**Hand-over after the visit: grapple for a 1/14 excavator**

The customer makes accessories for radio-controlled construction machines and sells them by mail order to hobbyists. Owners want to load stones, logs and scrap, which the bucket only pushes about. They need a five-tine grapple that replaces the bucket.

**Quantity and price:** 2,000 a year. It will sell at about 145 dollars, so it should cost no more than 45 dollars to make.

**Work**
- Carry 1 kg.
- Open to at least 140 mm between the tips, and still hold a 10 mm twig.
- Close on a log without shoving it along the ground.
- Work outdoors in wet sand and gravel.

**Size:** no wider than 60 mm, no tip further than 140 mm from the mounting pin, and no more than 350 g.

**The excavator**
- The arm tip is 24.5 mm wide and 11.5 mm deep, rounded about a 6 mm cross bore at mid-depth.
- Its underside has two M3 holes, 4 mm deep, 9 mm apart across the arm and 20.4 mm along it from the bore.
- The bucket link ends in an eye 12.5 mm wide. Its own 5 mm pin takes parts up to 28 mm wide overall.
- That pin travels about 40 mm. The actuator pushes or pulls with up to 100 N before it stalls, and stays put when the stick is centred.
- There is no spare radio channel and no wiring at the arm tip.

**Fitting and repair:** owners fit it with hand tools, without taking the jaws apart. Screws and clips must be standard metric ones that any dealer stocks.

**Who makes it:** the customer has CNC mills and lathes, a saw, presses, an assembly bench and a small paint line. Moulders, foundries, die casters, sheet-metal and laser shops, spring makers, platers and fastener dealers are all within reach.

---

**One actuator, two jaws**

The excavator offers one 100 N push-pull link and no wiring, so every movement must come from that link. It also holds its position, so the grapple needs no latch.

The simplest layout is a fixed jaw and a moving one. To open 140 mm on a tine of about 97 mm, the moving jaw must swing some 92 degrees, and it then drags the log toward the fixed side. I let both jaws move. Toothed sectors would couple them evenly, but sand would collect in the mesh. I choose a pair of short links that cross between the pivots: in mid-travel one end sits above the line of the pivots, the other below it, so the jaws turn in opposite senses. All joints are then plain pins.

The jaw pivots are 26.9 mm apart. The coupling arms are 14.0 and 15.1 mm long and the links 19.6 mm between eyes. The price is an uneven ratio: the passive jaw turns about 0.9 times as fast as the driven one when wide open, and up to 1.6 times on the way to shut.

**Five tines in 60 mm**

A 10 mm twig needs tines that pass each other, so I put three on one jaw and two on the other. Five tines of 8.5 mm take 42.5 mm. Side gaps of 3.35 mm beside the middle tine and 2.55 mm beside the outer ones bring the width to 54.3 mm.

The tips lie 97 mm from their pivots. The farthest can stand 26.4 + 96.7 = 123 mm from the mounting pin, inside the 140 mm limit, and the jaws open to 165 mm.

**What the squeeze is worth**

The bucket link acts on the two-tine jaw 45.2 mm from its pivot, so stall gives at most 4.5 N m. With the link upright and the tips 57 mm apart, its lever is 33.5 mm, or 3.35 N m. Both tips close together by 241 mm per radian, so the squeeze is 3,350 / 241 = 14 N. Wide open it is about 35 N; once the tips have crossed, about 10 N.

At a friction of 0.3, 14 N from each side holds only 8.4 N. Friction alone won't carry 1 kg. The tines therefore curve under the load and cradle it, and four toothed ribs on each gripping edge stop it rolling.

**Tines and carrier**

Bending hardly troubles a tine: a jaw blocked at one tip, wide open, puts up to 54 N there, and at 83 mm this bends a section about 15 mm deep with some 15 MPa, and A380 yields at about 160 MPa. Its thickness comes from the fastening. A 1.5 mm counterbore and a 1 mm recess leave 6 mm for an M3 thread.

Ten thousand tines a year with teeth are too many to mill at a 45-dollar target, so they are die cast. Zinc casts well, but a tine of about 9.5 cm³ would weigh 63 g. Five make 315 g, which leaves almost nothing for the head. In aluminium A380 a tine weighs about 26 g.

The outer tines are a left and right pair. Turned half round, the same pair serves the other jaw. Draft is 1.5 degrees, and the ribs taper 20 degrees a side so that one slide can leave all four.

Only the middle tine and a cast carrier reach the pivots. Spacers in the three-tine jaw and spigots on the carrier sit 1.5 mm deep in the tines' counterbores and take the shear; M3 screws clamp the stacks. The carrier's neck, 9 mm deep and 8.5 mm thick, sees at most 4.5 N m: 4,500 / 115 = 39 MPa.

The three-tine jaw is held by two stock M3x50 screws. Screws of 52 mm would fill the tapped tine's thread, but they would have to be cut, and no dealer stocks them. The stock ones reach scarcely 4 mm into it. One that is 0.5 mm short still has 2.8 mm of full thread, or about 15 mm² in shear. Tightened to 1 N m, it pulls with some 2,000 N: 2,000 / 15 = 133 MPa, and A380 shears at about 190 MPa.

**A head that cannot swing**

On the mounting pin alone, the bucket link would swing the whole head instead of closing the jaws. A second hold is needed, and the arm has two M3 holes for it. I put a 5 mm square bar across the head. It turns on its end spigots until it lies flat on the arm; two M3x8 screws draw it down, and then its end screws are tightened.

With the jaws open, the link acts about 55 mm from the mounting pin: 5.5 N m, or 270 N at the bar. Half of that at each cross hole, 8 mm from the plate, bends the weakest section with 1,080 / 7.5 = 144 MPa; drawn free-cutting steel yields at about 440 MPa.

The head itself is two 2 mm plates of S235, 25 mm apart. Both start as the same laser blank and are machined from opposite faces. A folded channel would save screws, but its pin holes would depend on the bend. Here the bar and three turned standoffs bottom in milled sockets, which also line up the pin holes. The standoffs leave 11.8 mm for the 11.5 mm arm.

**Pins, sand and side play**

Apart from the excavator's own 5 mm pin, the pivots are 5.95 mm steel pins in reamed 6 mm bores, greased, with an E-clip at each end. Bushes would wear better, but they add cost at every joint. The worst pivot loads I worked out come when the three-tine jaw is blocked at its tip, wide open: about 470 N on the carrier's wide boss and 425 N on the middle tine's 9 mm hub. The narrow hub bends its pin more, with 2,390 / 20.7 = 116 MPa.

Steel sleeves and rings centre the jaws, with 0.4 mm of side play before paint. The coupling links are laser cut from 2 mm steel and bowed, because they pass the sleeve on the first pivot; a straight edge would hit it.

The excavator's 40 mm of travel can drive the jaws on to their stops. Open, the links' flat backs land on two milled flats of the carrier. I estimate 700 N there, on 6.8 x 2 x 2 = 27 mm², or 26 MPa; this is still to be tested. Shut, a toothed rib of the middle tine meets the boss round the carrier's lower screw.

**The link to the excavator**

A cast H-shaped link, 67 mm between eyes, joins the carrier's lug to the bucket link. Its 13 mm fork takes the 12.5 mm eye, and at 25 mm overall it suits the excavator's pin.

**Assembly and service**

Each jaw is stacked flat and screwed together, then the two are joined by the coupling links. One plate gets its bar and standoffs. The jaws go on to the pivot pins with their rings and sleeves, and the far plate closes the head. The H-link follows.

The owner removes one clip, slides the mounting pin through the arm, fits the clip, sets the bar and joins the bucket link. A 2.5 mm key does all the screws for this. There are no cables or hoses.

**Check against the brief**

- Five tines: met.
- Carry 1 kg: to be tested. The load must be cradled; the squeeze alone is too weak. Which sizes of log and stone the tines reach under must be worked out first.
- Opening of 140 mm: met if the jaws reach the open stop, 165 mm.
- 10 mm twig: met by geometry. Shut, the gripping edges stand about 7 mm apart near the top, 2 mm further down, and cross below that.
- Closing without shoving: to be tested, because the jaws' speeds differ by up to 1.6 to 1. From wide open to 57 mm apart, the middle between the tips shifts by about 5 mm; if that shoves a log, the coupling arms must change.
- Width of 60 mm: met, 54.3 mm.
- Reach of 140 mm: met, 123 mm.
- Mass of 350 g: about 300 g by estimate, to be weighed.
- Stall at 100 N: the worked sections stay below yield, with at most 39 of 160 MPa in the castings and 144 of 440 MPa in the steel. Fatigue at the bar's cross holes is still to be worked out. Both stops are to be tested, and I haven't worked out the contact stress at the shut one.
- Wet sand: to be tested. The jaws turn on unsealed aluminium bores, and the blackened steel needs oil. If they wear or rust, bushes or a better finish must go in.
- Arm and bucket-link fit: sizes met on paper, though one standoff clears the arm by only 0.15 mm. The brief doesn't say where the bucket link's pin stands, so the 67 mm link must be tried on a machine before its die is cut; whether the jaws reach both stops depends on it. The bar's screws get only 3 mm of thread in the arm. The customer must be asked for the arm's metal and the tolerance on its depth.
- Hand tools: met, with a 2.5 mm key and pliers. Standard screws and clips: met in size. The M3x50 screws are specified in class 8.8, but dealers mostly stock them in 4.8, which 2,000 N would stretch; supply must be confirmed, or the torque lowered.
- Cost of 45 dollars: not costed; quotes for parts and dies are needed before release. The shared plate blank, the shared pair of outer tines and the joints without bushes serve it.
- 2,000 a year: die casting, laser cutting and bar turning suit it.

One more weak spot is the three-tine jaw's narrow hub. Its 0.05 mm of bore play over 9 mm lets the tips move about 0.5 mm to either side, against a gap of 2.55 mm. If wear in sand uses that up, the hub must be widened.

design.py (build123d, millimetres) builds the pieces and their assembly, and ends with product, the parts list, where each made piece names the folder of its shop programs. Its other words: bodies: what moves as one, the first standing still; joints: a tree, each at 0 in the pose drawn; stops: copies that meet at the end of a range; loops: pins that close a linkage; order: each copy with the way it comes from, and how far; show: about six seconds of the product at work; stands: false if it is held, hung or bolted down; mounted: what a wall, door or bench holds; hosted: borne by the machine named in part_of; part_of: the larger machine; carries: the load of its use; yearly: how many are made in a year; spec: the ratings, loads, sizes and flows of such a product; tools: tool points with their payload; tolerances: datums, sizes and fits that matter, by piece.

FILE: design.py
"""Five-tine grapple for a 1/14 model excavator: a passive linkage, worked by the excavator's bucket actuator."""
import functools
import math

from build123d import *


# Pins and their clips (DIN 6799, size 4)
BORE = 6
PIN_D = 5.95            # runs greased in the reamed bores
PIN_END = 2             # from the groove's inner flank to the end of the pin
PIN_CHAMFER = 0.3
GROOVE_D, GROOVE_W = 4, 0.75
CLIP_D, CLIP_T = 9, 0.7
END_PLAY = 0.25         # between each clip and what it holds, before painting
SIDE_PLAY = 0.4         # of each jaw between the plates; 0.1 to 0.5 with their paint and every width at its limit
WIDTH_TOL = 0.025       # plus or minus, on each machined width of that stack
LEAD_IN = 0.3           # chamfer at the mouth of a bore, or on the end of a spigot
SLIP = 0.05             # comes off each spigot
POSITION_TOL = 0.04     # the zone of each spigot, socket and counterbore

# Screws
M3, M3_PITCH, M3_DRILL, M3_CLOSE, M3_CLEAR = 3, 0.5, 2.5, 3.2, 3.4
CAP_LENGTH = 6          # it enters its cross member by 5
CAP_THREAD, CAP_DRILL = 5.5, 9      # full thread, and the tap drill with the run-out of DIN 76-1
CAP_TAP = CAP_THREAD + 3 * M3_PITCH     # to the tip of the tap's lead
CAP_HEAD_D = 5.5        # the plates are bare of paint under the heads, as in the sockets
LOCK_LENGTH = 8         # the two screws that hold the top bar to the arm
SEAT_D = 6.4            # 90 degree seat of the countersunk screws
SHORT_TIE, LONG_TIE = 30, 50    # stock lengths: the short one ends level with the recess of the tapped tine, the long one 2 mm inside it

# Head plate, measured from the pivot of the three-tine jaw
HEAD_Z = 96
PLATE_T = 2
HEAD_GAP = 25           # between the plates
PIVOT_B, PIVOT_C, MOUNT_A = (0, 0), (26.8, 1.7), (16.2, 20.9)
BAR_AT = (1.1, 36.9)
STANDOFFS_AT = [(6.1, 23), (24.2, 25.4), (18.6, 12.3)]
LOBE_R, CORNER_R = 5.4, 3.4
WAIST = (-1.2, 17.6)
THROAT = [(25.5, 20.8), (26.3, 8)]
SILL = 4                # from the line of the pivots to the plate's lower edge
PLATE_BLEND = 4

# Cross members and spacers
SOCKET_D, SOCKET_DEPTH = 5, 1       # in the plates' inner faces: the cross members' spigots bottom in them, and line up the pin holes
RELIEF = 0.2            # between a spigot's shoulder and the painted face round its socket
MEMBER_L = HEAD_GAP + 2 * SOCKET_DEPTH
BAR_SIDE, BAR_CORNER = 5, 0.4       # stock bar that leaves walls of 0.9 beside the cross holes
BAR_TURN, BAR_HOLE_PITCH = 21, 9
STANDOFF_D = 5.5
SLEEVE_D = 10.5
SLEEVE_BORE = 6.1
RING_L = 3
PILOT_D = 7.5           # counterbores round the tie screws, bare of paint: they locate the spacers and the carrier, and take their shear
PILOT_DEPTH = 1.5
THREE_GAP, TWO_GAP = 14.4, 15.2     # between the tines of each jaw
SPACER_D, SPACER_L = PILOT_D - SLIP, THREE_GAP + 2 * PILOT_DEPTH

# Mounting. The arm's tip comes down between the standoffs and takes the mounting pin. With its end screws slack the top bar swivels on its
# spigots: a quarter turn lays it flat on the arm's underside, with its holes square to it. The two lock screws go into the arm's M3 holes, and
# the end screws are tightened. Pin and bar, 20.4 apart along the arm, hold the head both ways: 270 N at the bar when the actuator stalls,
# which bends it with 150 MPa
ARM_DEPTH = 11.5        # at its tip; the standoffs admit 11.8

# Tine, measured from its upper tie screw: x toward its back, y up along the two screws
TINE_T = 8.5
TINE_R = 7.5
TIE_PITCH = 39.7
TIES = [(0, 0), (0, -TIE_PITCH)]
SHANK_LEAN = 4.5
BACK = [(6.2, -17), (7.4, -39), (0.3, -62), (-15.1, -76.1)]     # an arc through three points, and one that follows on
GRIP = [(-8.8, -16.2), (-8, -44), (-20.2, -71.1)]                             # one arc
KNEE_R = 6
TIP_BACK = [(-14.4, -75.5), (-20.3, -77.4), (-27.8, -78.3)]
TIP_GRIP = [(-18.6, -70.7), (-22.7, -74.8)]
TIP_R, TIP_STEP = 0.5, 0.25
RIM, RECESS_DEPTH, RECESS_END = 2, 1, 2.5
RIB_LEVELS = [-6.5, -25.8, -46.4, -64.8]
RIB_H, RIB_TOP, RIB_FOOT = 1.8, 1.6, 4.4
RIB_TAPER = 20          # a side
TOOTH_PITCH, TOOTH_W, NOTCH_DEPTH, NOTCH_FLOOR = 2.25, 0.9, 1.1, 0.7
PIVOT = (1.2, 14)       # of either jaw
LEVER_EYE = (2, 28)
HUB_R, EYE_R = 7, 4.75
LEVER_ROOT = (5.7, 19.8)
SHOULDER = [(-5.2, 11), (-7, 7)]        # clears the carrier's eye when the jaws are shut
HUB_L = 9               # over the middle tine's two faced pads, which the sleeves cover
SLEEVE_L = (HEAD_GAP - HUB_L - SIDE_PLAY) / 2 - RING_L     # a sleeve and a ring each side centre the middle tine

# Die castings
DRAFT = 1.5
RECESS_DRAFT = 15
EDGE_R = 0.4
BLEND_R = 1             # in the corners of recesses and necks
BOSS_BLEND = 0.8        # at the roots of the carrier's bosses
TINE_PARTING = 0.7      # from the tine's flat face
STOCK = 0.4             # on faces that are milled

# Carrier of the two-tine jaw, in the tine's coordinates
COUPLING_EYE, LUG = (-13.8, 15.5), (15, -29)
KNEE = (13.5, -29.5)    # where the spine turns, inside the lug
STRUT_W, CRANK_R, CARRIER_HUB_R = 7.5, 3, 5.6
NECK_W = 9              # between the pivot and the upper tie, where the jaw's whole moment passes
PIVOT_BOSS_D, PIVOT_BOSS_L = 10, HEAD_GAP - 2 * RING_L - SIDE_PLAY
TIE_BOSS_D, TIE_BOSS_L = 9.5, TWO_GAP - 2 * RELIEF
TIE_SPIGOT_L = TWO_GAP + 2 * PILOT_DEPTH        # over both spigots of a tie boss
LUG_L = 12.5
PAD_W, PAD_T, PAD_L = 7.5, 4, 14    # the open stop: a flat each side of the spine, which takes a link's back at 30 MPa when the actuator stalls

# Links
COUPLING_T = 2
COUPLING_PLAY = 0.2     # at each face of a link
BELLY = 2.3             # from the line of the eyes to the hollow edge that passes the pivot sleeve
CROWN, CROWN_R = (3.8, 6.5), 3  # the end of the link's flat back, which lies on the carrier's pad when the jaws are open
LINK_L, LINK_W, LINK_T = 67, 25, 4.7
FORK_GAP = 13
WEB = (31.2, 42.5)      # from the lower eyes
HOST_BORE = 5           # takes the pin of the excavator's bucket linkage
LINK_RIM, LINK_RECESS, LINK_RECESS_END = 1.7, 0.7, 7

THREE_LEAN, TWO_LEAN, LINK_LEAN = 22.9, 30.1, 0.4
SHUT, OPEN = -25.6, 34      # of the two-tine jaw: the tines have passed each other, or their tips stand 165 apart


def polar(centre, radius, angle):
    return Vector(centre) + Vector(radius, 0).rotate(Axis.Z, angle)


def heading(a, b):
    return math.degrees(math.atan2(Vector(b).Y - Vector(a).Y, Vector(b).X - Vector(a).X))


def tangent(point, centre, radius, side):
    """Where a line from the point touches the circle; side 1 is counter-clockwise from the point's direction."""
    return polar(centre, radius, heading(centre, point) + side * math.degrees(math.acos(radius / (Vector(point) - Vector(centre)).length)))


def nearest(vertices, *points):
    return [vertices.sort_by_distance(Vector(p))[0] for p in points]


def faces_at(part, *heights):
    return [f for f in part.faces().filter_by(Plane.XY) if any(abs(f.center().Z - z) < 1e-4 for z in heights)]


def drafted(outline, low, parting, high, edge=EDGE_R, draft=DRAFT):
    """A cast slab that is widest at the die's parting, with rounded edges."""
    with BuildPart() as slab:
        section = Pos(Z=parting) * outline.face()
        for depth, way in ((high - parting, 1), (parting - low, -1)):
            prism = Solid.extrude(section, (0, 0, way * depth))
            add(prism.draft(prism.faces().filter_by(Plane.XY, reverse=True), Plane((0, 0, parting), z_dir=(0, 0, way)), draft))
        if edge:
            fillet([e for f in faces_at(slab.part, low, high) for e in f.edges()], edge)
    return slab.part


def lead_ins(d, low, high, size=LEAD_IN):
    """A through hole with a chamfer at each mouth, to be taken away."""
    r = d / 2
    with BuildPart() as hole:
        with BuildSketch(Plane.XZ):
            Polygon((0, low - 0.2), (r + size + 0.2, low - 0.2), (r, low + size), (r, high - size), (r + size + 0.2, high + 0.2), (0, high + 0.2), align=None)
        revolve(axis=Axis.Z)
    return hole.part


def boss(d, low, parting, high):
    """A round cast boss with flat ends."""
    return drafted(Sketch([Face(Wire.make_circle(d / 2))]), low, parting, high, edge=0)


def spigot(d, length):
    """A plain round about the origin, with a lead-in at each end."""
    with BuildPart() as round_bar:
        Cylinder(d / 2, length)
        chamfer(round_bar.edges().filter_by(GeomType.CIRCLE), LEAD_IN)
    return round_bar.part


# ---------------------------------------------------------------- head

def head_plate_outline():
    rear = STANDOFFS_AT[1]
    slope, sill = heading(BAR_AT, rear) + 90, heading(PIVOT_B, PIVOT_C) - 90
    dip = math.degrees(math.acos(SILL / LOBE_R))
    sill_b, sill_c = polar(PIVOT_B, LOBE_R, sill + dip), polar(PIVOT_C, LOBE_R, sill - dip)
    shoulder, chin = tangent(THROAT[1], PIVOT_C, LOBE_R, -1), tangent(THROAT[0], rear, CORNER_R, 1)
    brow, toe = tangent(WAIST, BAR_AT, CORNER_R, -1), tangent(WAIST, PIVOT_B, LOBE_R, 1)
    with BuildSketch() as outline:
        with BuildLine():
            ThreePointArc(toe, polar(PIVOT_B, LOBE_R, 240), sill_b)
            Line(sill_b, sill_c)
            ThreePointArc(sill_c, polar(PIVOT_C, LOBE_R, 0), shoulder)
            Polyline(shoulder, THROAT[1], THROAT[0], chin)
            RadiusArc(chin, polar(rear, CORNER_R, slope), -CORNER_R)
            Line(polar(rear, CORNER_R, slope), polar(BAR_AT, CORNER_R, slope))
            RadiusArc(polar(BAR_AT, CORNER_R, slope), brow, -CORNER_R)
            Polyline(brow, WAIST, toe)
        make_face()
        fillet(nearest(outline.vertices(), sill_b, sill_c, WAIST, *THROAT), PLATE_BLEND)
    return outline.sketch


MEMBERS_AT, PINS_AT = [BAR_AT, *STANDOFFS_AT], [MOUNT_A, PIVOT_B, PIVOT_C]


def make_far_head_plate():
    """Its inner face lies on z = 0."""
    with BuildPart() as plate:
        extrude(head_plate_outline(), PLATE_T, dir=(0, 0, -1))
        with Locations(PINS_AT):
            CounterSinkHole(BORE / 2, BORE / 2 + LEAD_IN, counter_sink_angle=90)
        with Locations(MEMBERS_AT):
            CounterBoreHole(M3_CLOSE / 2, SOCKET_D / 2, SOCKET_DEPTH)
    return plate.part


def make_head_plate():
    """The near one, mirror of the far."""
    far = make_far_head_plate()
    with BuildPart() as plate:
        add(far)
        mirror(about=Plane.XY, mode=Mode.REPLACE)
    return plate.part


def tapped_ends():
    """The blind M3 holes in both ends of a cross member, to be taken away: thread, tap drill, drill point."""
    r, core, point = M3 / 2, M3_DRILL / 2, M3_DRILL / 2 / math.tan(math.radians(59))
    with BuildPart() as holes:
        with BuildSketch(Plane.XZ):
            with Locations((0, -MEMBER_L / 2)):
                Polygon((0, 0), (r + 0.1, 0), (r, 0.1), (r, CAP_TAP), (core, CAP_TAP), (core, CAP_DRILL), (0, CAP_DRILL + point), align=None)
        revolve(axis=Axis.Z)
        mirror(about=Plane.XY)
    return holes.part


def make_top_bar():
    with BuildPart() as bar:
        with BuildSketch():
            RectangleRounded(BAR_SIDE, BAR_SIDE, BAR_CORNER)
        extrude(amount=HEAD_GAP / 2 - RELIEF, both=True)
        add(spigot(SOCKET_D - SLIP, MEMBER_L))
        # clearance holes for the lock screws; the tap drills of the ends open into them
        with Locations(Plane(origin=(0, BAR_SIDE / 2, 0), x_dir=(0, 0, 1), z_dir=(0, 1, 0))):
            with GridLocations(BAR_HOLE_PITCH, 0, 2, 1):
                Hole(M3_CLOSE / 2)
        add(tapped_ends(), mode=Mode.SUBTRACT)
    return bar.part


def make_standoff():
    with BuildPart() as standoff:
        Cylinder(STANDOFF_D / 2, HEAD_GAP - 2 * RELIEF)
        add(spigot(SOCKET_D - SLIP, MEMBER_L))
        add(tapped_ends(), mode=Mode.SUBTRACT)
    return standoff.part


def tube(outside, inside, length):
    with BuildPart() as ring:
        with BuildSketch():
            Circle(outside / 2)
            Circle(inside / 2, mode=Mode.SUBTRACT)
        extrude(amount=length)
        chamfer(ring.edges().filter_by(GeomType.CIRCLE), LEAD_IN)
    return ring.part


def make_pivot_sleeve():
    return tube(SLEEVE_D, SLEEVE_BORE, SLEEVE_L)


def make_pivot_ring():
    return tube(SLEEVE_D, SLEEVE_BORE, RING_L)


def make_tine_spacer():
    return tube(SPACER_D, M3_CLEAR, SPACER_L)


# Half the distance between the two grooves of each pin
HEAD_GRIP = HEAD_GAP / 2 + PLATE_T + END_PLAY
COUPLING_GRIP = TINE_T / 2 + COUPLING_T + 2 * COUPLING_PLAY
LINK_GRIP = LINK_W / 2 + END_PLAY


def grooved_pin(grip):
    with BuildPart() as pin:
        Cylinder(PIN_D / 2, 2 * (grip + PIN_END))
        chamfer(pin.edges().filter_by(GeomType.CIRCLE), PIN_CHAMFER)
        with BuildSketch(Plane.XZ):
            with Locations([(GROOVE_D / 2, side * (grip + GROOVE_W / 2)) for side in (1, -1)]):
                Rectangle(PIN_D, GROOVE_W, align=(Align.MIN, Align.CENTER))
        revolve(axis=Axis.Z, mode=Mode.SUBTRACT)
    return pin.part


def make_head_pin():
    return grooved_pin(HEAD_GRIP)


def make_coupling_pin():
    return grooved_pin(COUPLING_GRIP)


def make_link_pin():
    return grooved_pin(LINK_GRIP)


# ---------------------------------------------------------------- tines

SHANK_BACK, SHANK_GRIP = polar((0, 0), TINE_R, -SHANK_LEAN), polar((0, 0), TINE_R, 180 - SHANK_LEAN)


def blade_line():
    """Back and gripping edge, which all five tines share."""
    with BuildLine() as blade:
        Line(SHANK_BACK, BACK[0])
        belly = ThreePointArc(*BACK[:3])
        TangentArc(*BACK[2:], tangent=belly % 1)
        Line(BACK[-1], GRIP[-1])
        ThreePointArc(*GRIP[::-1])
        Line(GRIP[0], SHANK_GRIP)
    return blade.line


@functools.cache
def outer_tine_outline():
    with BuildSketch() as outline:
        with BuildLine():
            add(blade_line())
            ThreePointArc(SHANK_GRIP, (0, TINE_R), SHANK_BACK)
        make_face()
        fillet(nearest(outline.vertices(), BACK[0], GRIP[0]), KNEE_R)
    return outline.sketch


def middle_tine_outline():
    """The blade, run on to the hub at the pivot and to the lever's eye."""
    hub_back = tangent(SHANK_BACK, PIVOT, HUB_R, 1)
    eye_back, eye_front = tangent(LEVER_ROOT, LEVER_EYE, EYE_R, 1), polar(LEVER_EYE, EYE_R, 170)
    with BuildSketch() as outline:
        with BuildLine():
            add(blade_line())
            Line(SHANK_BACK, hub_back)
            TangentArc(hub_back, LEVER_ROOT, tangent=hub_back - SHANK_BACK)
            Line(LEVER_ROOT, eye_back)
            ThreePointArc(eye_back, polar(LEVER_EYE, EYE_R, 90), eye_front)
            Polyline(eye_front, *SHOULDER, SHANK_GRIP)
        make_face()
        fillet(nearest(outline.vertices(), BACK[0], GRIP[0], *SHOULDER), KNEE_R)
        fillet(nearest(outline.vertices(), LEVER_ROOT), BLEND_R)
    return outline.sketch


def tip_outline():
    with BuildSketch() as outline:
        with BuildLine():
            ThreePointArc(*TIP_BACK)
            ThreePointArc(TIP_BACK[-1], *TIP_GRIP[::-1])
            Line(TIP_GRIP[0], TIP_BACK[0])
        make_face()
        fillet(nearest(outline.vertices(), TIP_BACK[-1]), TIP_R)
    return outline.sketch


def rib_places():
    """Each rib stands square on the gripping edge; its x points out of the tine."""
    places = []
    for level in RIB_LEVELS:
        edge = Edge.make_line(SHANK_GRIP, GRIP[0]) if level > GRIP[0][1] else Edge.make_three_point_arc(*GRIP)
        foot = edge.find_intersection_points(Axis((0, level, 0), (1, 0, 0)))[0]
        places.append(Pos(foot) * Rot(Z=heading((0, 0), edge.tangent_at(foot)) - 90))
    return places


RIB_W = 3 * TOOTH_PITCH + TOOTH_W


@functools.cache
def toothed_rib():
    """Its flanks lean in, so that one slide of the die leaves all four ribs."""
    lean, mouth = math.tan(math.radians(RIB_TAPER)), (TOOTH_PITCH - TOOTH_W) / 2
    root = (NOTCH_DEPTH / 2, RIB_TOP / 2 + lean * (RIB_H - NOTCH_DEPTH / 2))
    with BuildPart() as rib:
        with BuildSketch(Plane.XY.offset(TINE_T / 2)):
            with BuildLine():
                Polyline((RIB_H, 0), (RIB_H, RIB_TOP / 2), root)
                TangentArc(root, (-0.2, RIB_FOOT / 2), tangent=(-1, lean))
                Polyline((-0.2, RIB_FOOT / 2), (-1, RIB_FOOT / 2), (-1, 0))
                mirror(about=Plane.XZ)
            make_face()
        extrude(amount=RIB_W / 2, both=True)
        with BuildSketch(Plane.XZ):
            with Locations([(RIB_H, TINE_T / 2 + k * TOOTH_PITCH) for k in (-1, 0, 1)]):
                Polygon((0, mouth), (-NOTCH_DEPTH, NOTCH_FLOOR / 2), (-NOTCH_DEPTH, -NOTCH_FLOOR / 2), (0, -mouth), align=None)
        extrude(amount=RIB_FOOT, both=True, mode=Mode.SUBTRACT)
    return rib.part


def tine(outline):
    """Body, chisel tip and four toothed ribs; the flat face lies on z = 0."""
    with BuildPart() as body:
        add(drafted(outline, 0, TINE_PARTING, TINE_T))
        add(drafted(tip_outline(), TIP_STEP, TINE_PARTING, TINE_T - TIP_STEP, edge=0))
        with Locations(rib_places()):
            add(toothed_rib())
    return body.part


@functools.cache
def outer_tine_casting():
    with BuildSketch() as recess:
        add(outer_tine_outline())
        offset(amount=-RIM, kind=Kind.INTERSECTION)
        with Locations(Pos(*BACK[-1]) * Rot(Z=heading(GRIP[-1], BACK[-1]))):
            Rectangle(20, 2 * RECESS_END, mode=Mode.SUBTRACT)
        fillet(recess.vertices().sort_by(Axis.Y)[:2], BLEND_R)
    with BuildPart() as casting:
        add(tine(outer_tine_outline()))
        floor = Pos(Z=TINE_T) * recess.face()
        extrude(floor if floor.normal_at().Z < 0 else -floor, RECESS_DEPTH, taper=RECESS_DRAFT, mode=Mode.SUBTRACT)
        fillet(faces_at(casting.part, TINE_T - RECESS_DEPTH)[0].edges(), EDGE_R)
    return casting.part


def pilots(hole):
    """The two counterbores in a tine's face on z = 0, with lead-ins at their mouths and at the screw holes, to be taken away."""
    r, floor = PILOT_D / 2, PILOT_DEPTH
    with BuildPart() as bore:
        with BuildSketch(Plane.XZ):
            Polygon((0, 0), (r + LEAD_IN, 0), (r, LEAD_IN), (r, floor), (hole / 2 + LEAD_IN, floor), (0, floor + hole / 2 + LEAD_IN), align=None)
        revolve(axis=Axis.Z)
    with BuildPart() as bores:
        with Locations(TIES):
            add(bore.part)
    return bores.part


def make_countersunk_tine():
    with BuildPart() as part:
        add(outer_tine_casting())
        add(pilots(M3_CLEAR), mode=Mode.SUBTRACT)
        with Locations([(*at, TINE_T - RECESS_DEPTH) for at in TIES]):
            CounterSinkHole(M3_CLEAR / 2, SEAT_D / 2, counter_sink_angle=90)
    return part.part


def make_tapped_tine():
    with BuildPart() as part:
        add(outer_tine_casting())
        add(pilots(M3), mode=Mode.SUBTRACT)
        with Locations(TIES):
            Hole(M3 / 2)
        mirror(about=Plane.XY, mode=Mode.REPLACE)
    return part.part


HUB_FACES = (TINE_T - HUB_L) / 2, (TINE_T + HUB_L) / 2


@functools.cache
def middle_tine_body(stock=0.0):
    """As cast, it has stock on the pads of its hub."""
    blade, pads = tine(middle_tine_outline()), boss(PIVOT_BOSS_D, HUB_FACES[0] - stock, TINE_PARTING, HUB_FACES[1] + stock)
    with BuildPart() as body:
        add(blade)
        with Locations(PIVOT):
            add(pads)
    return body.part


def make_middle_tine():
    with BuildPart() as part:
        add(middle_tine_body())
        for at, faces in ((PIVOT, HUB_FACES), (LEVER_EYE, (0, TINE_T))):
            with Locations(at):
                add(lead_ins(BORE, *faces), mode=Mode.SUBTRACT)
        with Locations(Location(), Pos(Z=TINE_T) * Rot(Y=180)):
            add(pilots(M3_CLEAR), mode=Mode.SUBTRACT)
        with Locations(TIES):
            Hole(M3_CLEAR / 2)
    return part.part


# ---------------------------------------------------------------- carrier and links

FACED_BOSSES = [(PIVOT, PIVOT_BOSS_D, PIVOT_BOSS_L), (LUG, 2 * EYE_R, LUG_L)]
CARRIER_BORES = [(COUPLING_EYE, TINE_T), (PIVOT, PIVOT_BOSS_L), (LUG, LUG_L)]


def pad_place():
    """The middle of a coupling link's back with the jaws open, in the carrier's coordinates; y points into the pad."""
    eye = polar(PIVOT_C, math.dist(PIVOT, COUPLING_EYE), heading(PIVOT_C, PIN_E_AT) + OPEN)
    reach, lever = (eye - Vector(PIVOT_B)).length, math.dist(PIVOT, LEVER_EYE)
    fold = math.degrees(math.acos((reach ** 2 + COUPLING_L ** 2 - lever ** 2) / (2 * reach * COUPLING_L)))
    return Pos(*COUPLING_EYE) * Rot(Z=heading(PIVOT_B, eye) - fold - TWO_LEAN - OPEN) * Pos(-COUPLING_L / 2, CROWN[1])


@functools.cache
def carrier_body(stock=0.0):
    """A cranked spine from the coupling eye over the pivot, the upper tie and the lug to the lower tie. As cast, its bosses have stock."""
    spine = [COUPLING_EYE, PIVOT, TIES[0], KNEE, TIES[1]]
    with BuildSketch() as web:
        for a, b, width in zip(spine, spine[1:], (2 * EYE_R, NECK_W, STRUT_W, STRUT_W)):
            with Locations(Pos((Vector(a) + Vector(b)) / 2) * Rot(Z=heading(a, b))):
                SlotCenterToCenter((Vector(b) - Vector(a)).length, width)
        with Locations(PIVOT):
            Circle(CARRIER_HUB_R)
        fillet(nearest(web.vertices(), polar(PIVOT, STRUT_W, 220), polar(KNEE, STRUT_W, 167)), CRANK_R)
    with BuildSketch() as pad:
        with Locations(pad_place() * Pos(0, PAD_T / 2 - STOCK)):
            RectangleRounded(PAD_W, PAD_T, BLEND_R)
    with BuildPart() as body:
        add(drafted(web.sketch, -TINE_T / 2, 0, TINE_T / 2))
        add(drafted(pad.sketch, -PAD_L / 2, 0, PAD_L / 2, edge=0))
        for at, d, length in FACED_BOSSES:
            with Locations(at):
                add(boss(d, -length / 2 - stock, 0, length / 2 + stock))
        with Locations(TIES):
            add(boss(TIE_BOSS_D, -TIE_BOSS_L / 2, 0, TIE_BOSS_L / 2))
        rims = [Pos(*LUG) * Wire.make_circle(EYE_R), *(Pos(*at) * Wire.make_circle(TIE_BOSS_D / 2) for at in TIES), pad.face().outer_wire()]
        for rim in rims:
            roots = [e for f in faces_at(body.part, -TINE_T / 2, TINE_T / 2) for e in f.edges()
                     if all(rim.distance_to(((e @ t).X, (e @ t).Y, 0)) < EDGE_R / 2 for t in (0, 0.5, 1)) and e.length > BOSS_BLEND]
            fillet(roots, BOSS_BLEND)
    return body.part


def make_jaw_carrier():
    with BuildPart() as part:
        add(carrier_body())
        # the stop's two flats are milled square, free of draft
        with Locations([pad_place() * Pos(0, -PAD_T / 2, side * (TINE_T + PAD_L) / 2) for side in (1, -1)]):
            Box(PAD_W + 2 * BOSS_BLEND, PAD_T, PAD_L, mode=Mode.SUBTRACT)
        for at, length in CARRIER_BORES:
            with Locations(at):
                add(lead_ins(BORE, -length / 2, length / 2), mode=Mode.SUBTRACT)
        with Locations(TIES):
            add(spigot(PILOT_D - SLIP, TIE_SPIGOT_L))
            add(lead_ins(M3_CLEAR, -TIE_SPIGOT_L / 2, TIE_SPIGOT_L / 2), mode=Mode.SUBTRACT)
    return part.part


# Where each body stands. The side plane has x to the right, y up and z toward the viewer.
SIDE = Pos(Z=HEAD_Z) * Rot(X=90)
THREE = Pos(*PIVOT_B) * Rot(Y=180) * Rot(Z=THREE_LEAN) * Pos(-Vector(PIVOT))
TWO = Pos(*PIVOT_C) * Rot(Z=TWO_LEAN) * Pos(-Vector(PIVOT))
PIN_D_AT = (THREE * Pos(*LEVER_EYE)).position
PIN_E_AT, PIN_F_AT = (TWO * Pos(*COUPLING_EYE)).position, (TWO * Pos(*LUG)).position
COUPLING_L = (PIN_E_AT - PIN_D_AT).length


def coupling_link_outline():
    """Two eyes on a bow, alike at both ends."""
    eye = Vector(COUPLING_L / 2, 0)
    belly_r = (eye.X ** 2 + BELLY ** 2 - EYE_R ** 2) / (2 * (EYE_R - BELLY))
    back, belly = tangent(CROWN, eye, EYE_R, -1), polar(eye, EYE_R, heading(eye, (0, -BELLY - belly_r)))
    with BuildSketch() as outline:
        with BuildLine():
            Line(CROWN, back)
            ThreePointArc(back, polar(eye, EYE_R, 0), belly)
            mirror(about=Plane.YZ)
            Line(CROWN, (-CROWN[0], CROWN[1]))
            ThreePointArc(belly, (0, -BELLY), (-belly.X, belly.Y))
        make_face()
        fillet(outline.vertices().group_by(Axis.Y)[-1], CROWN_R)
    return outline.sketch


def make_coupling_link():
    with BuildPart() as link:
        extrude(coupling_link_outline(), COUPLING_T, dir=(0, 0, 1))
        with Locations((0, 0, COUPLING_T)), GridLocations(COUPLING_L, 0, 2, 1):
            CounterSinkHole(BORE / 2, BORE / 2 + LEAD_IN, counter_sink_angle=90)
    return link.part


def h_outline(inset=0.0, ends=EYE_R + 2):
    """Two legs along y, joined by a web between two round-ended slots."""
    with BuildSketch() as outline:
        with Locations((0, LINK_L / 2)):
            Rectangle(LINK_W - 2 * inset, LINK_L + 2 * ends)
        with Locations((0, WEB[0] - LINK_L / 2), (0, WEB[1] + LINK_L / 2)):
            SlotOverall(LINK_L + 2 * inset, FORK_GAP + 2 * inset, rotation=90, mode=Mode.SUBTRACT)
    return outline.sketch


@functools.cache
def h_link_casting():
    """The eyes' axes lie along x, on the parting; the back, with its recess, is +z."""
    with BuildSketch(Plane.YZ) as side:
        with Locations((0, 0), (LINK_L, 0)):
            Circle(EYE_R)
        Rectangle(LINK_L, LINK_T, align=(Align.MIN, Align.CENTER))
        fillet(side.vertices().filter_by_position(Axis.X, 1, LINK_L - 1), BLEND_R)
    with BuildSketch() as recess:
        add(h_outline(LINK_RIM, -LINK_RECESS_END))
        fillet(recess.vertices().group_by(Axis.Y)[0] + recess.vertices().group_by(Axis.Y)[-1], BLEND_R)
    with BuildPart() as casting:
        extrude(side.sketch, LINK_W, both=True)
        add(drafted(h_outline(), -EYE_R - 1, 0, EYE_R + 1, edge=0, draft=1), mode=Mode.INTERSECT)
        flanks = casting.faces().filter_by(lambda f: 0.01 < abs(f.normal_at().Z) < 0.03)
        fillet([e for f in flanks for e in f.edges() if abs(e.center().Z) > 0.5 and abs((e % 0.5).Z) < 0.99], EDGE_R)
        floor = Pos(Z=LINK_T / 2) * recess.face()
        extrude(floor if floor.normal_at().Z < 0 else -floor, LINK_RECESS, taper=RECESS_DRAFT, mode=Mode.SUBTRACT)
    return casting.part


def make_h_link():
    with BuildPart() as link:
        add(h_link_casting())
        for y, d in ((0, BORE), (LINK_L, HOST_BORE)):
            with Locations(Plane.YZ.location * Pos(y, 0)):
                add(lead_ins(d, -LINK_W / 2, LINK_W / 2), mode=Mode.SUBTRACT)
    return link.part


# ---------------------------------------------------------------- bought

def make_cap_screw(length):
    with BuildPart() as screw:
        Cylinder(CAP_HEAD_D / 2, 3, align=(Align.CENTER, Align.CENTER, Align.MIN))
        chamfer(screw.edges().sort_by(Axis.Z)[-1], 0.25)
        Cylinder(M3 / 2, length, align=(Align.CENTER, Align.CENTER, Align.MAX))
        chamfer(screw.edges().sort_by(Axis.Z)[0], 0.35)
        with BuildSketch(Plane.XY.offset(3)):
            RegularPolygon(1.25, 6, major_radius=False, rotation=30)
        extrude(amount=-1.65, mode=Mode.SUBTRACT)
    return screw.part


SOCKET_HEAD, CROSS_HEAD = (6, 1.7), (5.6, 1.65)     # diameter and height, of DIN 7991 and of DIN 965


def make_tie_screw(length, head):
    """Countersunk, with a hexagon socket or a cross recess; the origin is the middle of the head's top."""
    r, rim, height = M3 / 2, head[0] / 2, head[1]
    with BuildPart() as screw:
        with BuildSketch(Plane.XZ):
            Polygon((0, 0), (rim, 0), (rim, rim - r - height), (r, -height), (r, 0.3 - length), (r - 0.3, -length), (0, -length), align=None)
        revolve(axis=Axis.Z)
        if head == CROSS_HEAD:
            for plane in (Plane.XZ, Plane.YZ):
                with BuildSketch(plane):
                    Polygon((-1.5, 0), (-0.5, -1.6), (0.5, -1.6), (1.5, 0), align=None)
                extrude(amount=0.35, both=True, mode=Mode.SUBTRACT)
        else:
            with BuildSketch():
                RegularPolygon(1, 6, major_radius=False)
            extrude(amount=-1.2, mode=Mode.SUBTRACT)
    return screw.part


def make_e_clip():
    """It opens toward +y, and bears on the groove's floor with three lugs."""
    with BuildPart() as clip:
        with BuildSketch():
            Circle(CLIP_D / 2)
            Circle(GROOVE_D / 2, mode=Mode.SUBTRACT)
            Polygon((1.67, 0), (1.67, 1.3), (2.6, 4.5), (-2.6, 4.5), (-1.67, 1.3), (-1.67, 0), align=None, mode=Mode.SUBTRACT)
            with PolarLocations(2.2, 2, 215, 220):
                SlotOverall(2.9, 1.6, rotation=90, mode=Mode.SUBTRACT)
        extrude(amount=CLIP_T)
    return clip.part


def at(point, z=0, turn=0):
    """A place in the side plane, z toward the viewer."""
    return SIDE * Pos(Vector(point).X, Vector(point).Y, z) * Rot(Z=turn)


def xyz(place):
    return [round(v, 4) for v in place.position]


OVER = Rot(Y=180)
STACK_PLAY = SIDE_PLAY / 6      # at each of the six faces on the three-tine jaw's pin
HALF_THREE = TINE_T / 2 + THREE_GAP     # to the flat face of an outer tine
HALF_TWO = TWO_GAP / 2
SEAT_FOOT = TINE_T - RECESS_DEPTH - (SEAT_D - M3) / 2      # where a tie screw's head runs into its shank
COUPLING_TURN = heading(PIN_D_AT, PIN_E_AT)
COUPLING_MID = (PIN_D_AT + PIN_E_AT) / 2
# Each pin's place and grip, and the sides from which its near and its far clip are pushed on. The near one goes on the bare pin
CLIPS = [(MOUNT_A, HEAD_GRIP, (-30, 90)), (PIVOT_B, HEAD_GRIP, (-90, 180)), (PIVOT_C, HEAD_GRIP, (-90, 45)),
         (PIN_D_AT, COUPLING_GRIP, (210, 90)), (PIN_E_AT, COUPLING_GRIP, (120, -90)), (PIN_F_AT, LINK_GRIP, (-90, 0))]

if __name__ == "__main__":
    standoff, sleeve, ring, spacer = make_standoff(), make_pivot_sleeve(), make_pivot_ring(), make_tine_spacer()
    countersunk, tapped, coupling = make_countersunk_tine(), make_tapped_tine(), make_coupling_link()
    head_pin, coupling_pin, clip = make_head_pin(), make_coupling_pin(), make_e_clip()
    cap, lock = make_cap_screw(CAP_LENGTH), make_cap_screw(LOCK_LENGTH)
    long_tie, short_tie = make_tie_screw(LONG_TIE, CROSS_HEAD), make_tie_screw(SHORT_TIE, SOCKET_HEAD)
    sides = (Location(), OVER)
    assembly = Compound(children=[
        at(PIVOT_B, HEAD_GAP / 2) * make_head_plate(),  # Head plate-1
        at(PIVOT_B, -HEAD_GAP / 2) * make_far_head_plate(),  # Far head plate-1
        at(BAR_AT, 0, BAR_TURN) * make_top_bar(),  # Top bar-1
        *[at(p) * standoff for p in STANDOFFS_AT],  # Standoff
        *[at(p) * side * Pos(Z=HEAD_GAP / 2 + PLATE_T) * cap for side in sides for p in MEMBERS_AT],  # Cap screw
        *[at(BAR_AT, way * BAR_HOLE_PITCH / 2, BAR_TURN) * Pos(Y=BAR_SIDE / 2) * Rot(X=-90) * lock for way in (1, -1)],  # Lock screw
        *[at(p) * head_pin for p in PINS_AT],  # Head pin
        *[at(PIVOT_B) * side * Pos(Z=HUB_L / 2 + STACK_PLAY) * sleeve for side in sides],  # Pivot sleeve
        *[at(p) * side * Pos(Z=HEAD_GAP / 2 - RING_L - STACK_PLAY) * ring for p in (PIVOT_B, PIVOT_C) for side in sides],  # Pivot ring
        SIDE * THREE * Pos(Z=-TINE_T / 2) * make_middle_tine(),  # Middle tine-1
        SIDE * THREE * Pos(Z=HALF_THREE) * countersunk,  # Countersunk tine-1
        SIDE * THREE * Pos(Z=-HALF_THREE) * tapped,  # Tapped tine-1
        *[SIDE * THREE * Pos(*p, z - PILOT_DEPTH) * spacer for z in (-HALF_THREE, TINE_T / 2) for p in TIES],  # Tine spacer
        *[SIDE * THREE * Pos(*p, HALF_THREE + SEAT_FOOT + CROSS_HEAD[1]) * long_tie for p in TIES],  # Long tie screw
        SIDE * TWO * make_jaw_carrier(),  # Jaw carrier-1
        SIDE * TWO * Pos(Z=HALF_TWO) * countersunk,  # Countersunk tine-2
        SIDE * TWO * Pos(Z=-HALF_TWO) * tapped,  # Tapped tine-2
        *[SIDE * TWO * Pos(*p, HALF_TWO + SEAT_FOOT + SOCKET_HEAD[1]) * short_tie for p in TIES],  # Short tie screw
        *[at(COUPLING_MID, way * (TINE_T / 2 + COUPLING_PLAY + COUPLING_T / 2) - COUPLING_T / 2, COUPLING_TURN) * coupling for way in (1, -1)],  # Coupling link
        *[at(p) * coupling_pin for p in (PIN_D_AT, PIN_E_AT)],  # Coupling pin
        at(PIN_F_AT, 0, LINK_LEAN) * Rot(Y=90) * make_h_link(),  # H-link-1
        at(PIN_F_AT) * make_link_pin(),  # Link pin-1
        *[at(p, 0, way + 90) * side * Pos(Z=grip + (GROOVE_W - CLIP_T) / 2) * clip for p, grip, ways in CLIPS for side, way in zip(sides, ways)],  # E-clip
    ])


def copies(name, *numbers):
    return [f"{name}-{n}" for n in numbers]


def made(name, material, finish):
    return {name: {"folder": name.lower().replace(" ", "_").replace("-", "_"), "material": material, "finish": finish}}


def tie_screw(length, head, standard, drive):
    return {"bought": f"{standard} M3x{length} countersunk {drive} screw, class 8.8, with thread lock", "material": "steel", "finish": FLAKE,
            "threads": [{"male": True, "d": M3, "pitch": M3_PITCH, "from": [0, 0, -head[1]], "to": [0, 0, -length]}]}


def hinge(body, on, point, **more):
    return {"name": body, "type": "hinge", "on": on, "moves": body, "at": xyz(at(point)), "axis": ACROSS, **more}


def held(*features, datums=()):
    """The closer sizes of a piece; all others hold the general tolerance."""
    return {"general": "ISO 2768-mK", **({"datums": [list(p) for p in datums]} if datums else {}), "features": [f for group in features for f in group]}


def fits(places, size="H7", **more):
    return [{"at": list(p), "size": size, **more} for p in places]


def widths(places):
    return [{"at": list(p), "place": WIDTH_TOL} for p in places]


def ring_of(centres, d, z):
    """A point on the circle of that diameter round each centre."""
    return [(x + d / 2, y, z) for x, y in centres]


def plate_sizes(side):
    bores = ring_of(PINS_AT, BORE, side * PLATE_T / 2)
    return held(fits(bores, position=POSITION_TOL), fits(ring_of(MEMBERS_AT, SOCKET_D, side * SOCKET_DEPTH / 2), "H8", position=POSITION_TOL),
                widths(ring_of(MEMBERS_AT, SOCKET_D - 1, side * SOCKET_DEPTH)), datums=[Vector(MOUNT_A) / 2, *bores[1:]])


def pilot_sizes(*levels):
    return fits([p for z in levels for p in ring_of(TIES, PILOT_D, z)], "H8", position=POSITION_TOL)


def length_of(d, low, high, *features):
    """A turned piece whose length is held, between its end faces at that diameter."""
    return held(widths([(d / 2, 0, high)]), *features, datums=[(d / 2, 0, low)])


def put(names, way, travel=25):
    return {"put": names, "from": way, "travel": travel}


def toward(angle):
    way = polar((0, 0), 1, angle)
    return [round(way.X, 3), 0, round(way.Y, 3)]


def clip_on(pin, far):
    """A clip is pushed into its groove, opening first."""
    return put(copies("E-clip", 2 * pin + 1 + far), toward(CLIPS[pin][2][far]), 12)


def clipped(name, pin):
    """A pin with its near clip, which is the shoulder that the rest is stacked on."""
    return {"group": f"clipped pin {'ABCDEF'[pin]}", "steps": [{"put": [name]}, clip_on(pin, far=False)]}


NEAR, FAR = [0, -1, 0], [0, 1, 0]
# The top bar's turn that lays it on the arm
BAR_SET = round(heading(MOUNT_A, BAR_AT) - math.degrees(math.asin((ARM_DEPTH + BAR_SIDE) / 2 / math.dist(MOUNT_A, BAR_AT))) - BAR_TURN)
GRIPPING = -18              # the tips have just crossed
LINK_DOWN, LINK_UP = -169, 27       # off the excavator, with the jaws as drawn
STALL = 100
YELLOW, BLACK, FLAKE = "#ffc820 paint", "blackened steel", "black zinc flake"
CAST, SHEET, BAR = "aluminium A380", "mild steel S235", "free-cutting steel 11SMnPb30"
ACROSS = [0, -1, 0]

product = {
    "name": "Five-tine grapple for a 1/14 RC excavator",
    "yearly": 2000,
    "pieces": {
        **made("Head plate", SHEET, YELLOW), **made("Far head plate", SHEET, YELLOW), **made("Coupling link", SHEET, YELLOW),
        **made("Middle tine", CAST, YELLOW), **made("Countersunk tine", CAST, YELLOW), **made("Tapped tine", CAST, YELLOW),
        **made("Jaw carrier", CAST, YELLOW), **made("H-link", CAST, YELLOW),
        **made("Top bar", BAR, BLACK), **made("Standoff", BAR, BLACK), **made("Pivot sleeve", BAR, BLACK), **made("Pivot ring", BAR, BLACK),
        **made("Tine spacer", BAR, BLACK), **made("Head pin", BAR, BLACK), **made("Coupling pin", BAR, BLACK), **made("Link pin", BAR, BLACK),
        "Cap screw": {"bought": f"ISO4762 M3x{CAP_LENGTH}, with thread lock", "finish": FLAKE},
        "Lock screw": {"bought": f"ISO4762 M3x{LOCK_LENGTH}, with thread lock", "finish": FLAKE, "hosted": True},     # it goes into the excavator's arm
        "Long tie screw": tie_screw(LONG_TIE, CROSS_HEAD, "DIN 965", "cross-recess"),
        "Short tie screw": tie_screw(SHORT_TIE, SOCKET_HEAD, "DIN 7991", "socket"),
        "E-clip": {"bought": "DIN6799 4", "finish": FLAKE},
    },
    # Pins, clips, sleeves and rings float, and each one listed here is with one of the bodies that it lies in
    "bodies": {
        "head": ["Head plate-1", "Far head plate-1"],
        "top bar": ["Top bar-1", *copies("Cap screw", 1, 5), *copies("Lock screw", 1, 2)],
        "three-tine jaw": ["Middle tine-1", "Countersunk tine-1", "Tapped tine-1", *copies("Tine spacer", 1, 2, 3, 4), *copies("Long tie screw", 1, 2),
                           "Coupling pin-1", *copies("E-clip", 7, 8)],
        "two-tine jaw": ["Jaw carrier-1", "Countersunk tine-2", "Tapped tine-2", *copies("Short tie screw", 1, 2), "Coupling pin-2", *copies("E-clip", 9, 10)],
        "near coupling": ["Coupling link-1"],
        "far coupling": ["Coupling link-2"],
        "H-link": ["H-link-1", "Link pin-1", *copies("E-clip", 11, 12)],
    },
    # No drives: the excavator's bucket actuator moves the H-link 37 mm, and it alone holds the link and the jaws.
    "joints": [
        hinge("two-tine jaw", "head", PIVOT_C, range=[SHUT, OPEN], holds_by="posed"),
        # The loops set the next three: from open to shut the jaw runs from -39 to 37, and the links from 35 to -8; no range is listed
        hinge("three-tine jaw", "head", PIVOT_B),
        hinge("near coupling", "three-tine jaw", PIN_D_AT),
        hinge("far coupling", "three-tine jaw", PIN_D_AT),
        hinge("H-link", "two-tine jaw", PIN_F_AT, range=[LINK_DOWN, LINK_UP], holds_by="load"),
        # Set once, on mounting, and clamped by its end screws
        hinge("top bar", "head", BAR_AT, holds_by=["Cap screw-1", "Head plate-1"]),
    ],
    "loops": [{"between": [link, "two-tine jaw"], "at": xyz(at(PIN_E_AT)), "axis": ACROSS} for link in ("near coupling", "far coupling")],
    "stops": [
        {"joint": "two-tine jaw", "at": SHUT, "between": ["Jaw carrier-1", "Middle tine-1"]},
        {"joint": "two-tine jaw", "at": OPEN, "between": ["Jaw carrier-1", "Coupling link-1"]},       # both links share the load
        {"joint": "H-link", "at": LINK_DOWN, "between": ["H-link-1", "Countersunk tine-2"]},
        {"joint": "H-link", "at": LINK_UP, "between": ["H-link-1", "Standoff-2"]},
    ],
    # Everything is stacked with the pins' axes upright, each piece in a counterbore or on a pin that stands in the bench's nest
    "order": [
        {"group": "three-tine jaw", "steps": [
            {"put": ["Tapped tine-1"]}, put(copies("Tine spacer", 1, 2), FAR), put(["Middle tine-1"], FAR), put(copies("Tine spacer", 3, 4), FAR),
            put(["Countersunk tine-1"], FAR), put(copies("Long tie screw", 1, 2), FAR, LONG_TIE + 5)]},
        {"group": "two-tine jaw", "steps": [
            {"put": ["Tapped tine-2"]}, put(["Jaw carrier-1"], NEAR), put(["Countersunk tine-2"], NEAR), put(copies("Short tie screw", 1, 2), NEAR, SHORT_TIE + 5)]},
        *[clipped(name, pin) for pin, name in enumerate([*copies("Head pin", 1, 2, 3), *copies("Coupling pin", 1, 2), "Link pin-1"])],
        {"group": "jaws", "steps": [
            {"put": ["@clipped pin D"]}, put(["@clipped pin E"], FAR), put(["Coupling link-1"], FAR), put(["@three-tine jaw"], FAR, 40), put(["@two-tine jaw"], FAR, 50),
            put(["Coupling link-2"], FAR, 30), clip_on(3, far=True), clip_on(4, far=True)]},
        {"group": "frame", "steps": [
            {"put": ["Head plate-1"]}, put(["Top bar-1", *copies("Standoff", 1, 2, 3)], FAR), put(copies("Cap screw", 1, 2, 3, 4), NEAR)]},
        {"put": ["@clipped pin B"]}, put(["@clipped pin C"], FAR), put(["@frame"], FAR, 40),
        put(copies("Pivot ring", 1, 3), FAR, 35), put(["Pivot sleeve-1"], FAR, 30), put(["@jaws"], FAR, 50),
        put(["Pivot sleeve-2"], FAR), put(copies("Pivot ring", 2, 4), FAR),
        put(["Far head plate-1"], FAR), put(copies("Cap screw", 5, 6, 7, 8), FAR), clip_on(1, far=True), clip_on(2, far=True),
        put(["H-link-1"], [1, 0, 0]), put(["@clipped pin F"], NEAR, 40), clip_on(5, far=True),
        put(["@clipped pin A"], NEAR, 40), clip_on(0, far=True), put(copies("Lock screw", 1, 2), toward(BAR_TURN + 90), 12),
    ],
    "show": [
        {"move": {"top bar": BAR_SET}, "seconds": 0.5},
        {"move": {"two-tine jaw": OPEN, "H-link": -OPEN}, "seconds": 1.5},
        {"move": {"two-tine jaw": GRIPPING, "H-link": -GRIPPING}, "seconds": 2},
        {"move": {"two-tine jaw": OPEN, "H-link": -OPEN}, "seconds": 1.5},
        {"move": {"two-tine jaw": 0, "H-link": 0}, "seconds": 1},
    ],
    "stands": False,
    "part_of": "1/14 radio-controlled excavator",
    "mounted": ["Head pin-1", "Top bar-1"],     # the arm carries the pin, and the bar is screwed to it
    "tools": [{"on": "Middle tine-1", "at": xyz(SIDE * THREE * Pos(*TIP_GRIP[-1])), "payload_kg": 1}],
    "carries": [{"on": ["Middle tine-1", *copies("Countersunk tine", 1, 2), *copies("Tapped tine", 1, 2)], "newtons": 10}],
    "spec": {
        "grams": 300,
        "loads": [{"on": "H-link-1", "newtons": STALL, "way": [0, 0, -1], "at": xyz(at(PIN_F_AT, 0, LINK_LEAN) * Pos(0, LINK_L, (LINK_W + FORK_GAP) / 4))},
                  {"joint": "two-tine jaw", "newton_metres": round(STALL * math.dist(PIVOT, LUG) / 1000, 1)}],       # with the H-link square to its crank
    },
    "tolerances": {
        "Head plate": plate_sizes(1), "Far head plate": plate_sizes(-1),
        **{name: length_of(SOCKET_D - 1.2, -MEMBER_L / 2, MEMBER_L / 2, fits([((SOCKET_D - SLIP) / 2, 0, side * (MEMBER_L - SOCKET_DEPTH) / 2) for side in (1, -1)], "h8"))
           for name in ("Top bar", "Standoff")},
        "Pivot sleeve": length_of(SLEEVE_D - 2, 0, SLEEVE_L), "Pivot ring": length_of(SLEEVE_D - 2, 0, RING_L),
        "Tine spacer": length_of(SPACER_D - 2, 0, SPACER_L, fits([(SPACER_D / 2, 0, SPACER_L / 2)], "h8")),
        "Countersunk tine": held(pilot_sizes(PILOT_DEPTH / 2)), "Tapped tine": held(pilot_sizes(-PILOT_DEPTH / 2)),
        "Middle tine": held(fits([(*p, TINE_T / 2) for p in (PIVOT, LEVER_EYE)]), pilot_sizes(PILOT_DEPTH / 2, TINE_T - PILOT_DEPTH / 2),
                            widths(ring_of([PIVOT], BORE + 2, HUB_FACES[0])),
                            datums=ring_of([PIVOT], BORE + 2, HUB_FACES[1]) + ring_of([PIVOT, LEVER_EYE], BORE, TINE_T / 2)),
        "Jaw carrier": held(fits([(*p, 0) for p, _ in CARRIER_BORES]),
                            fits([p for side in (1, -1) for p in ring_of(TIES, PILOT_D - SLIP, side * (TIE_SPIGOT_L - PILOT_DEPTH) / 2)], "h8", position=POSITION_TOL),
                            widths([*ring_of([PIVOT], BORE + 2, -PIVOT_BOSS_L / 2), *(p for side in (1, -1) for p in ring_of([LUG], BORE + 2, side * LUG_L / 2))]),
                            datums=ring_of([PIVOT], BORE + 2, PIVOT_BOSS_L / 2) + ring_of([PIVOT, LUG], BORE, 0)),
        "H-link": held(fits([(side * (LINK_W + FORK_GAP) / 4, y, 0) for side in (-1, 1) for y in (0, LINK_L)])),
        "Coupling link": held(fits([(side * COUPLING_L / 2, 0, COUPLING_T / 2) for side in (-1, 1)])),
    },
}
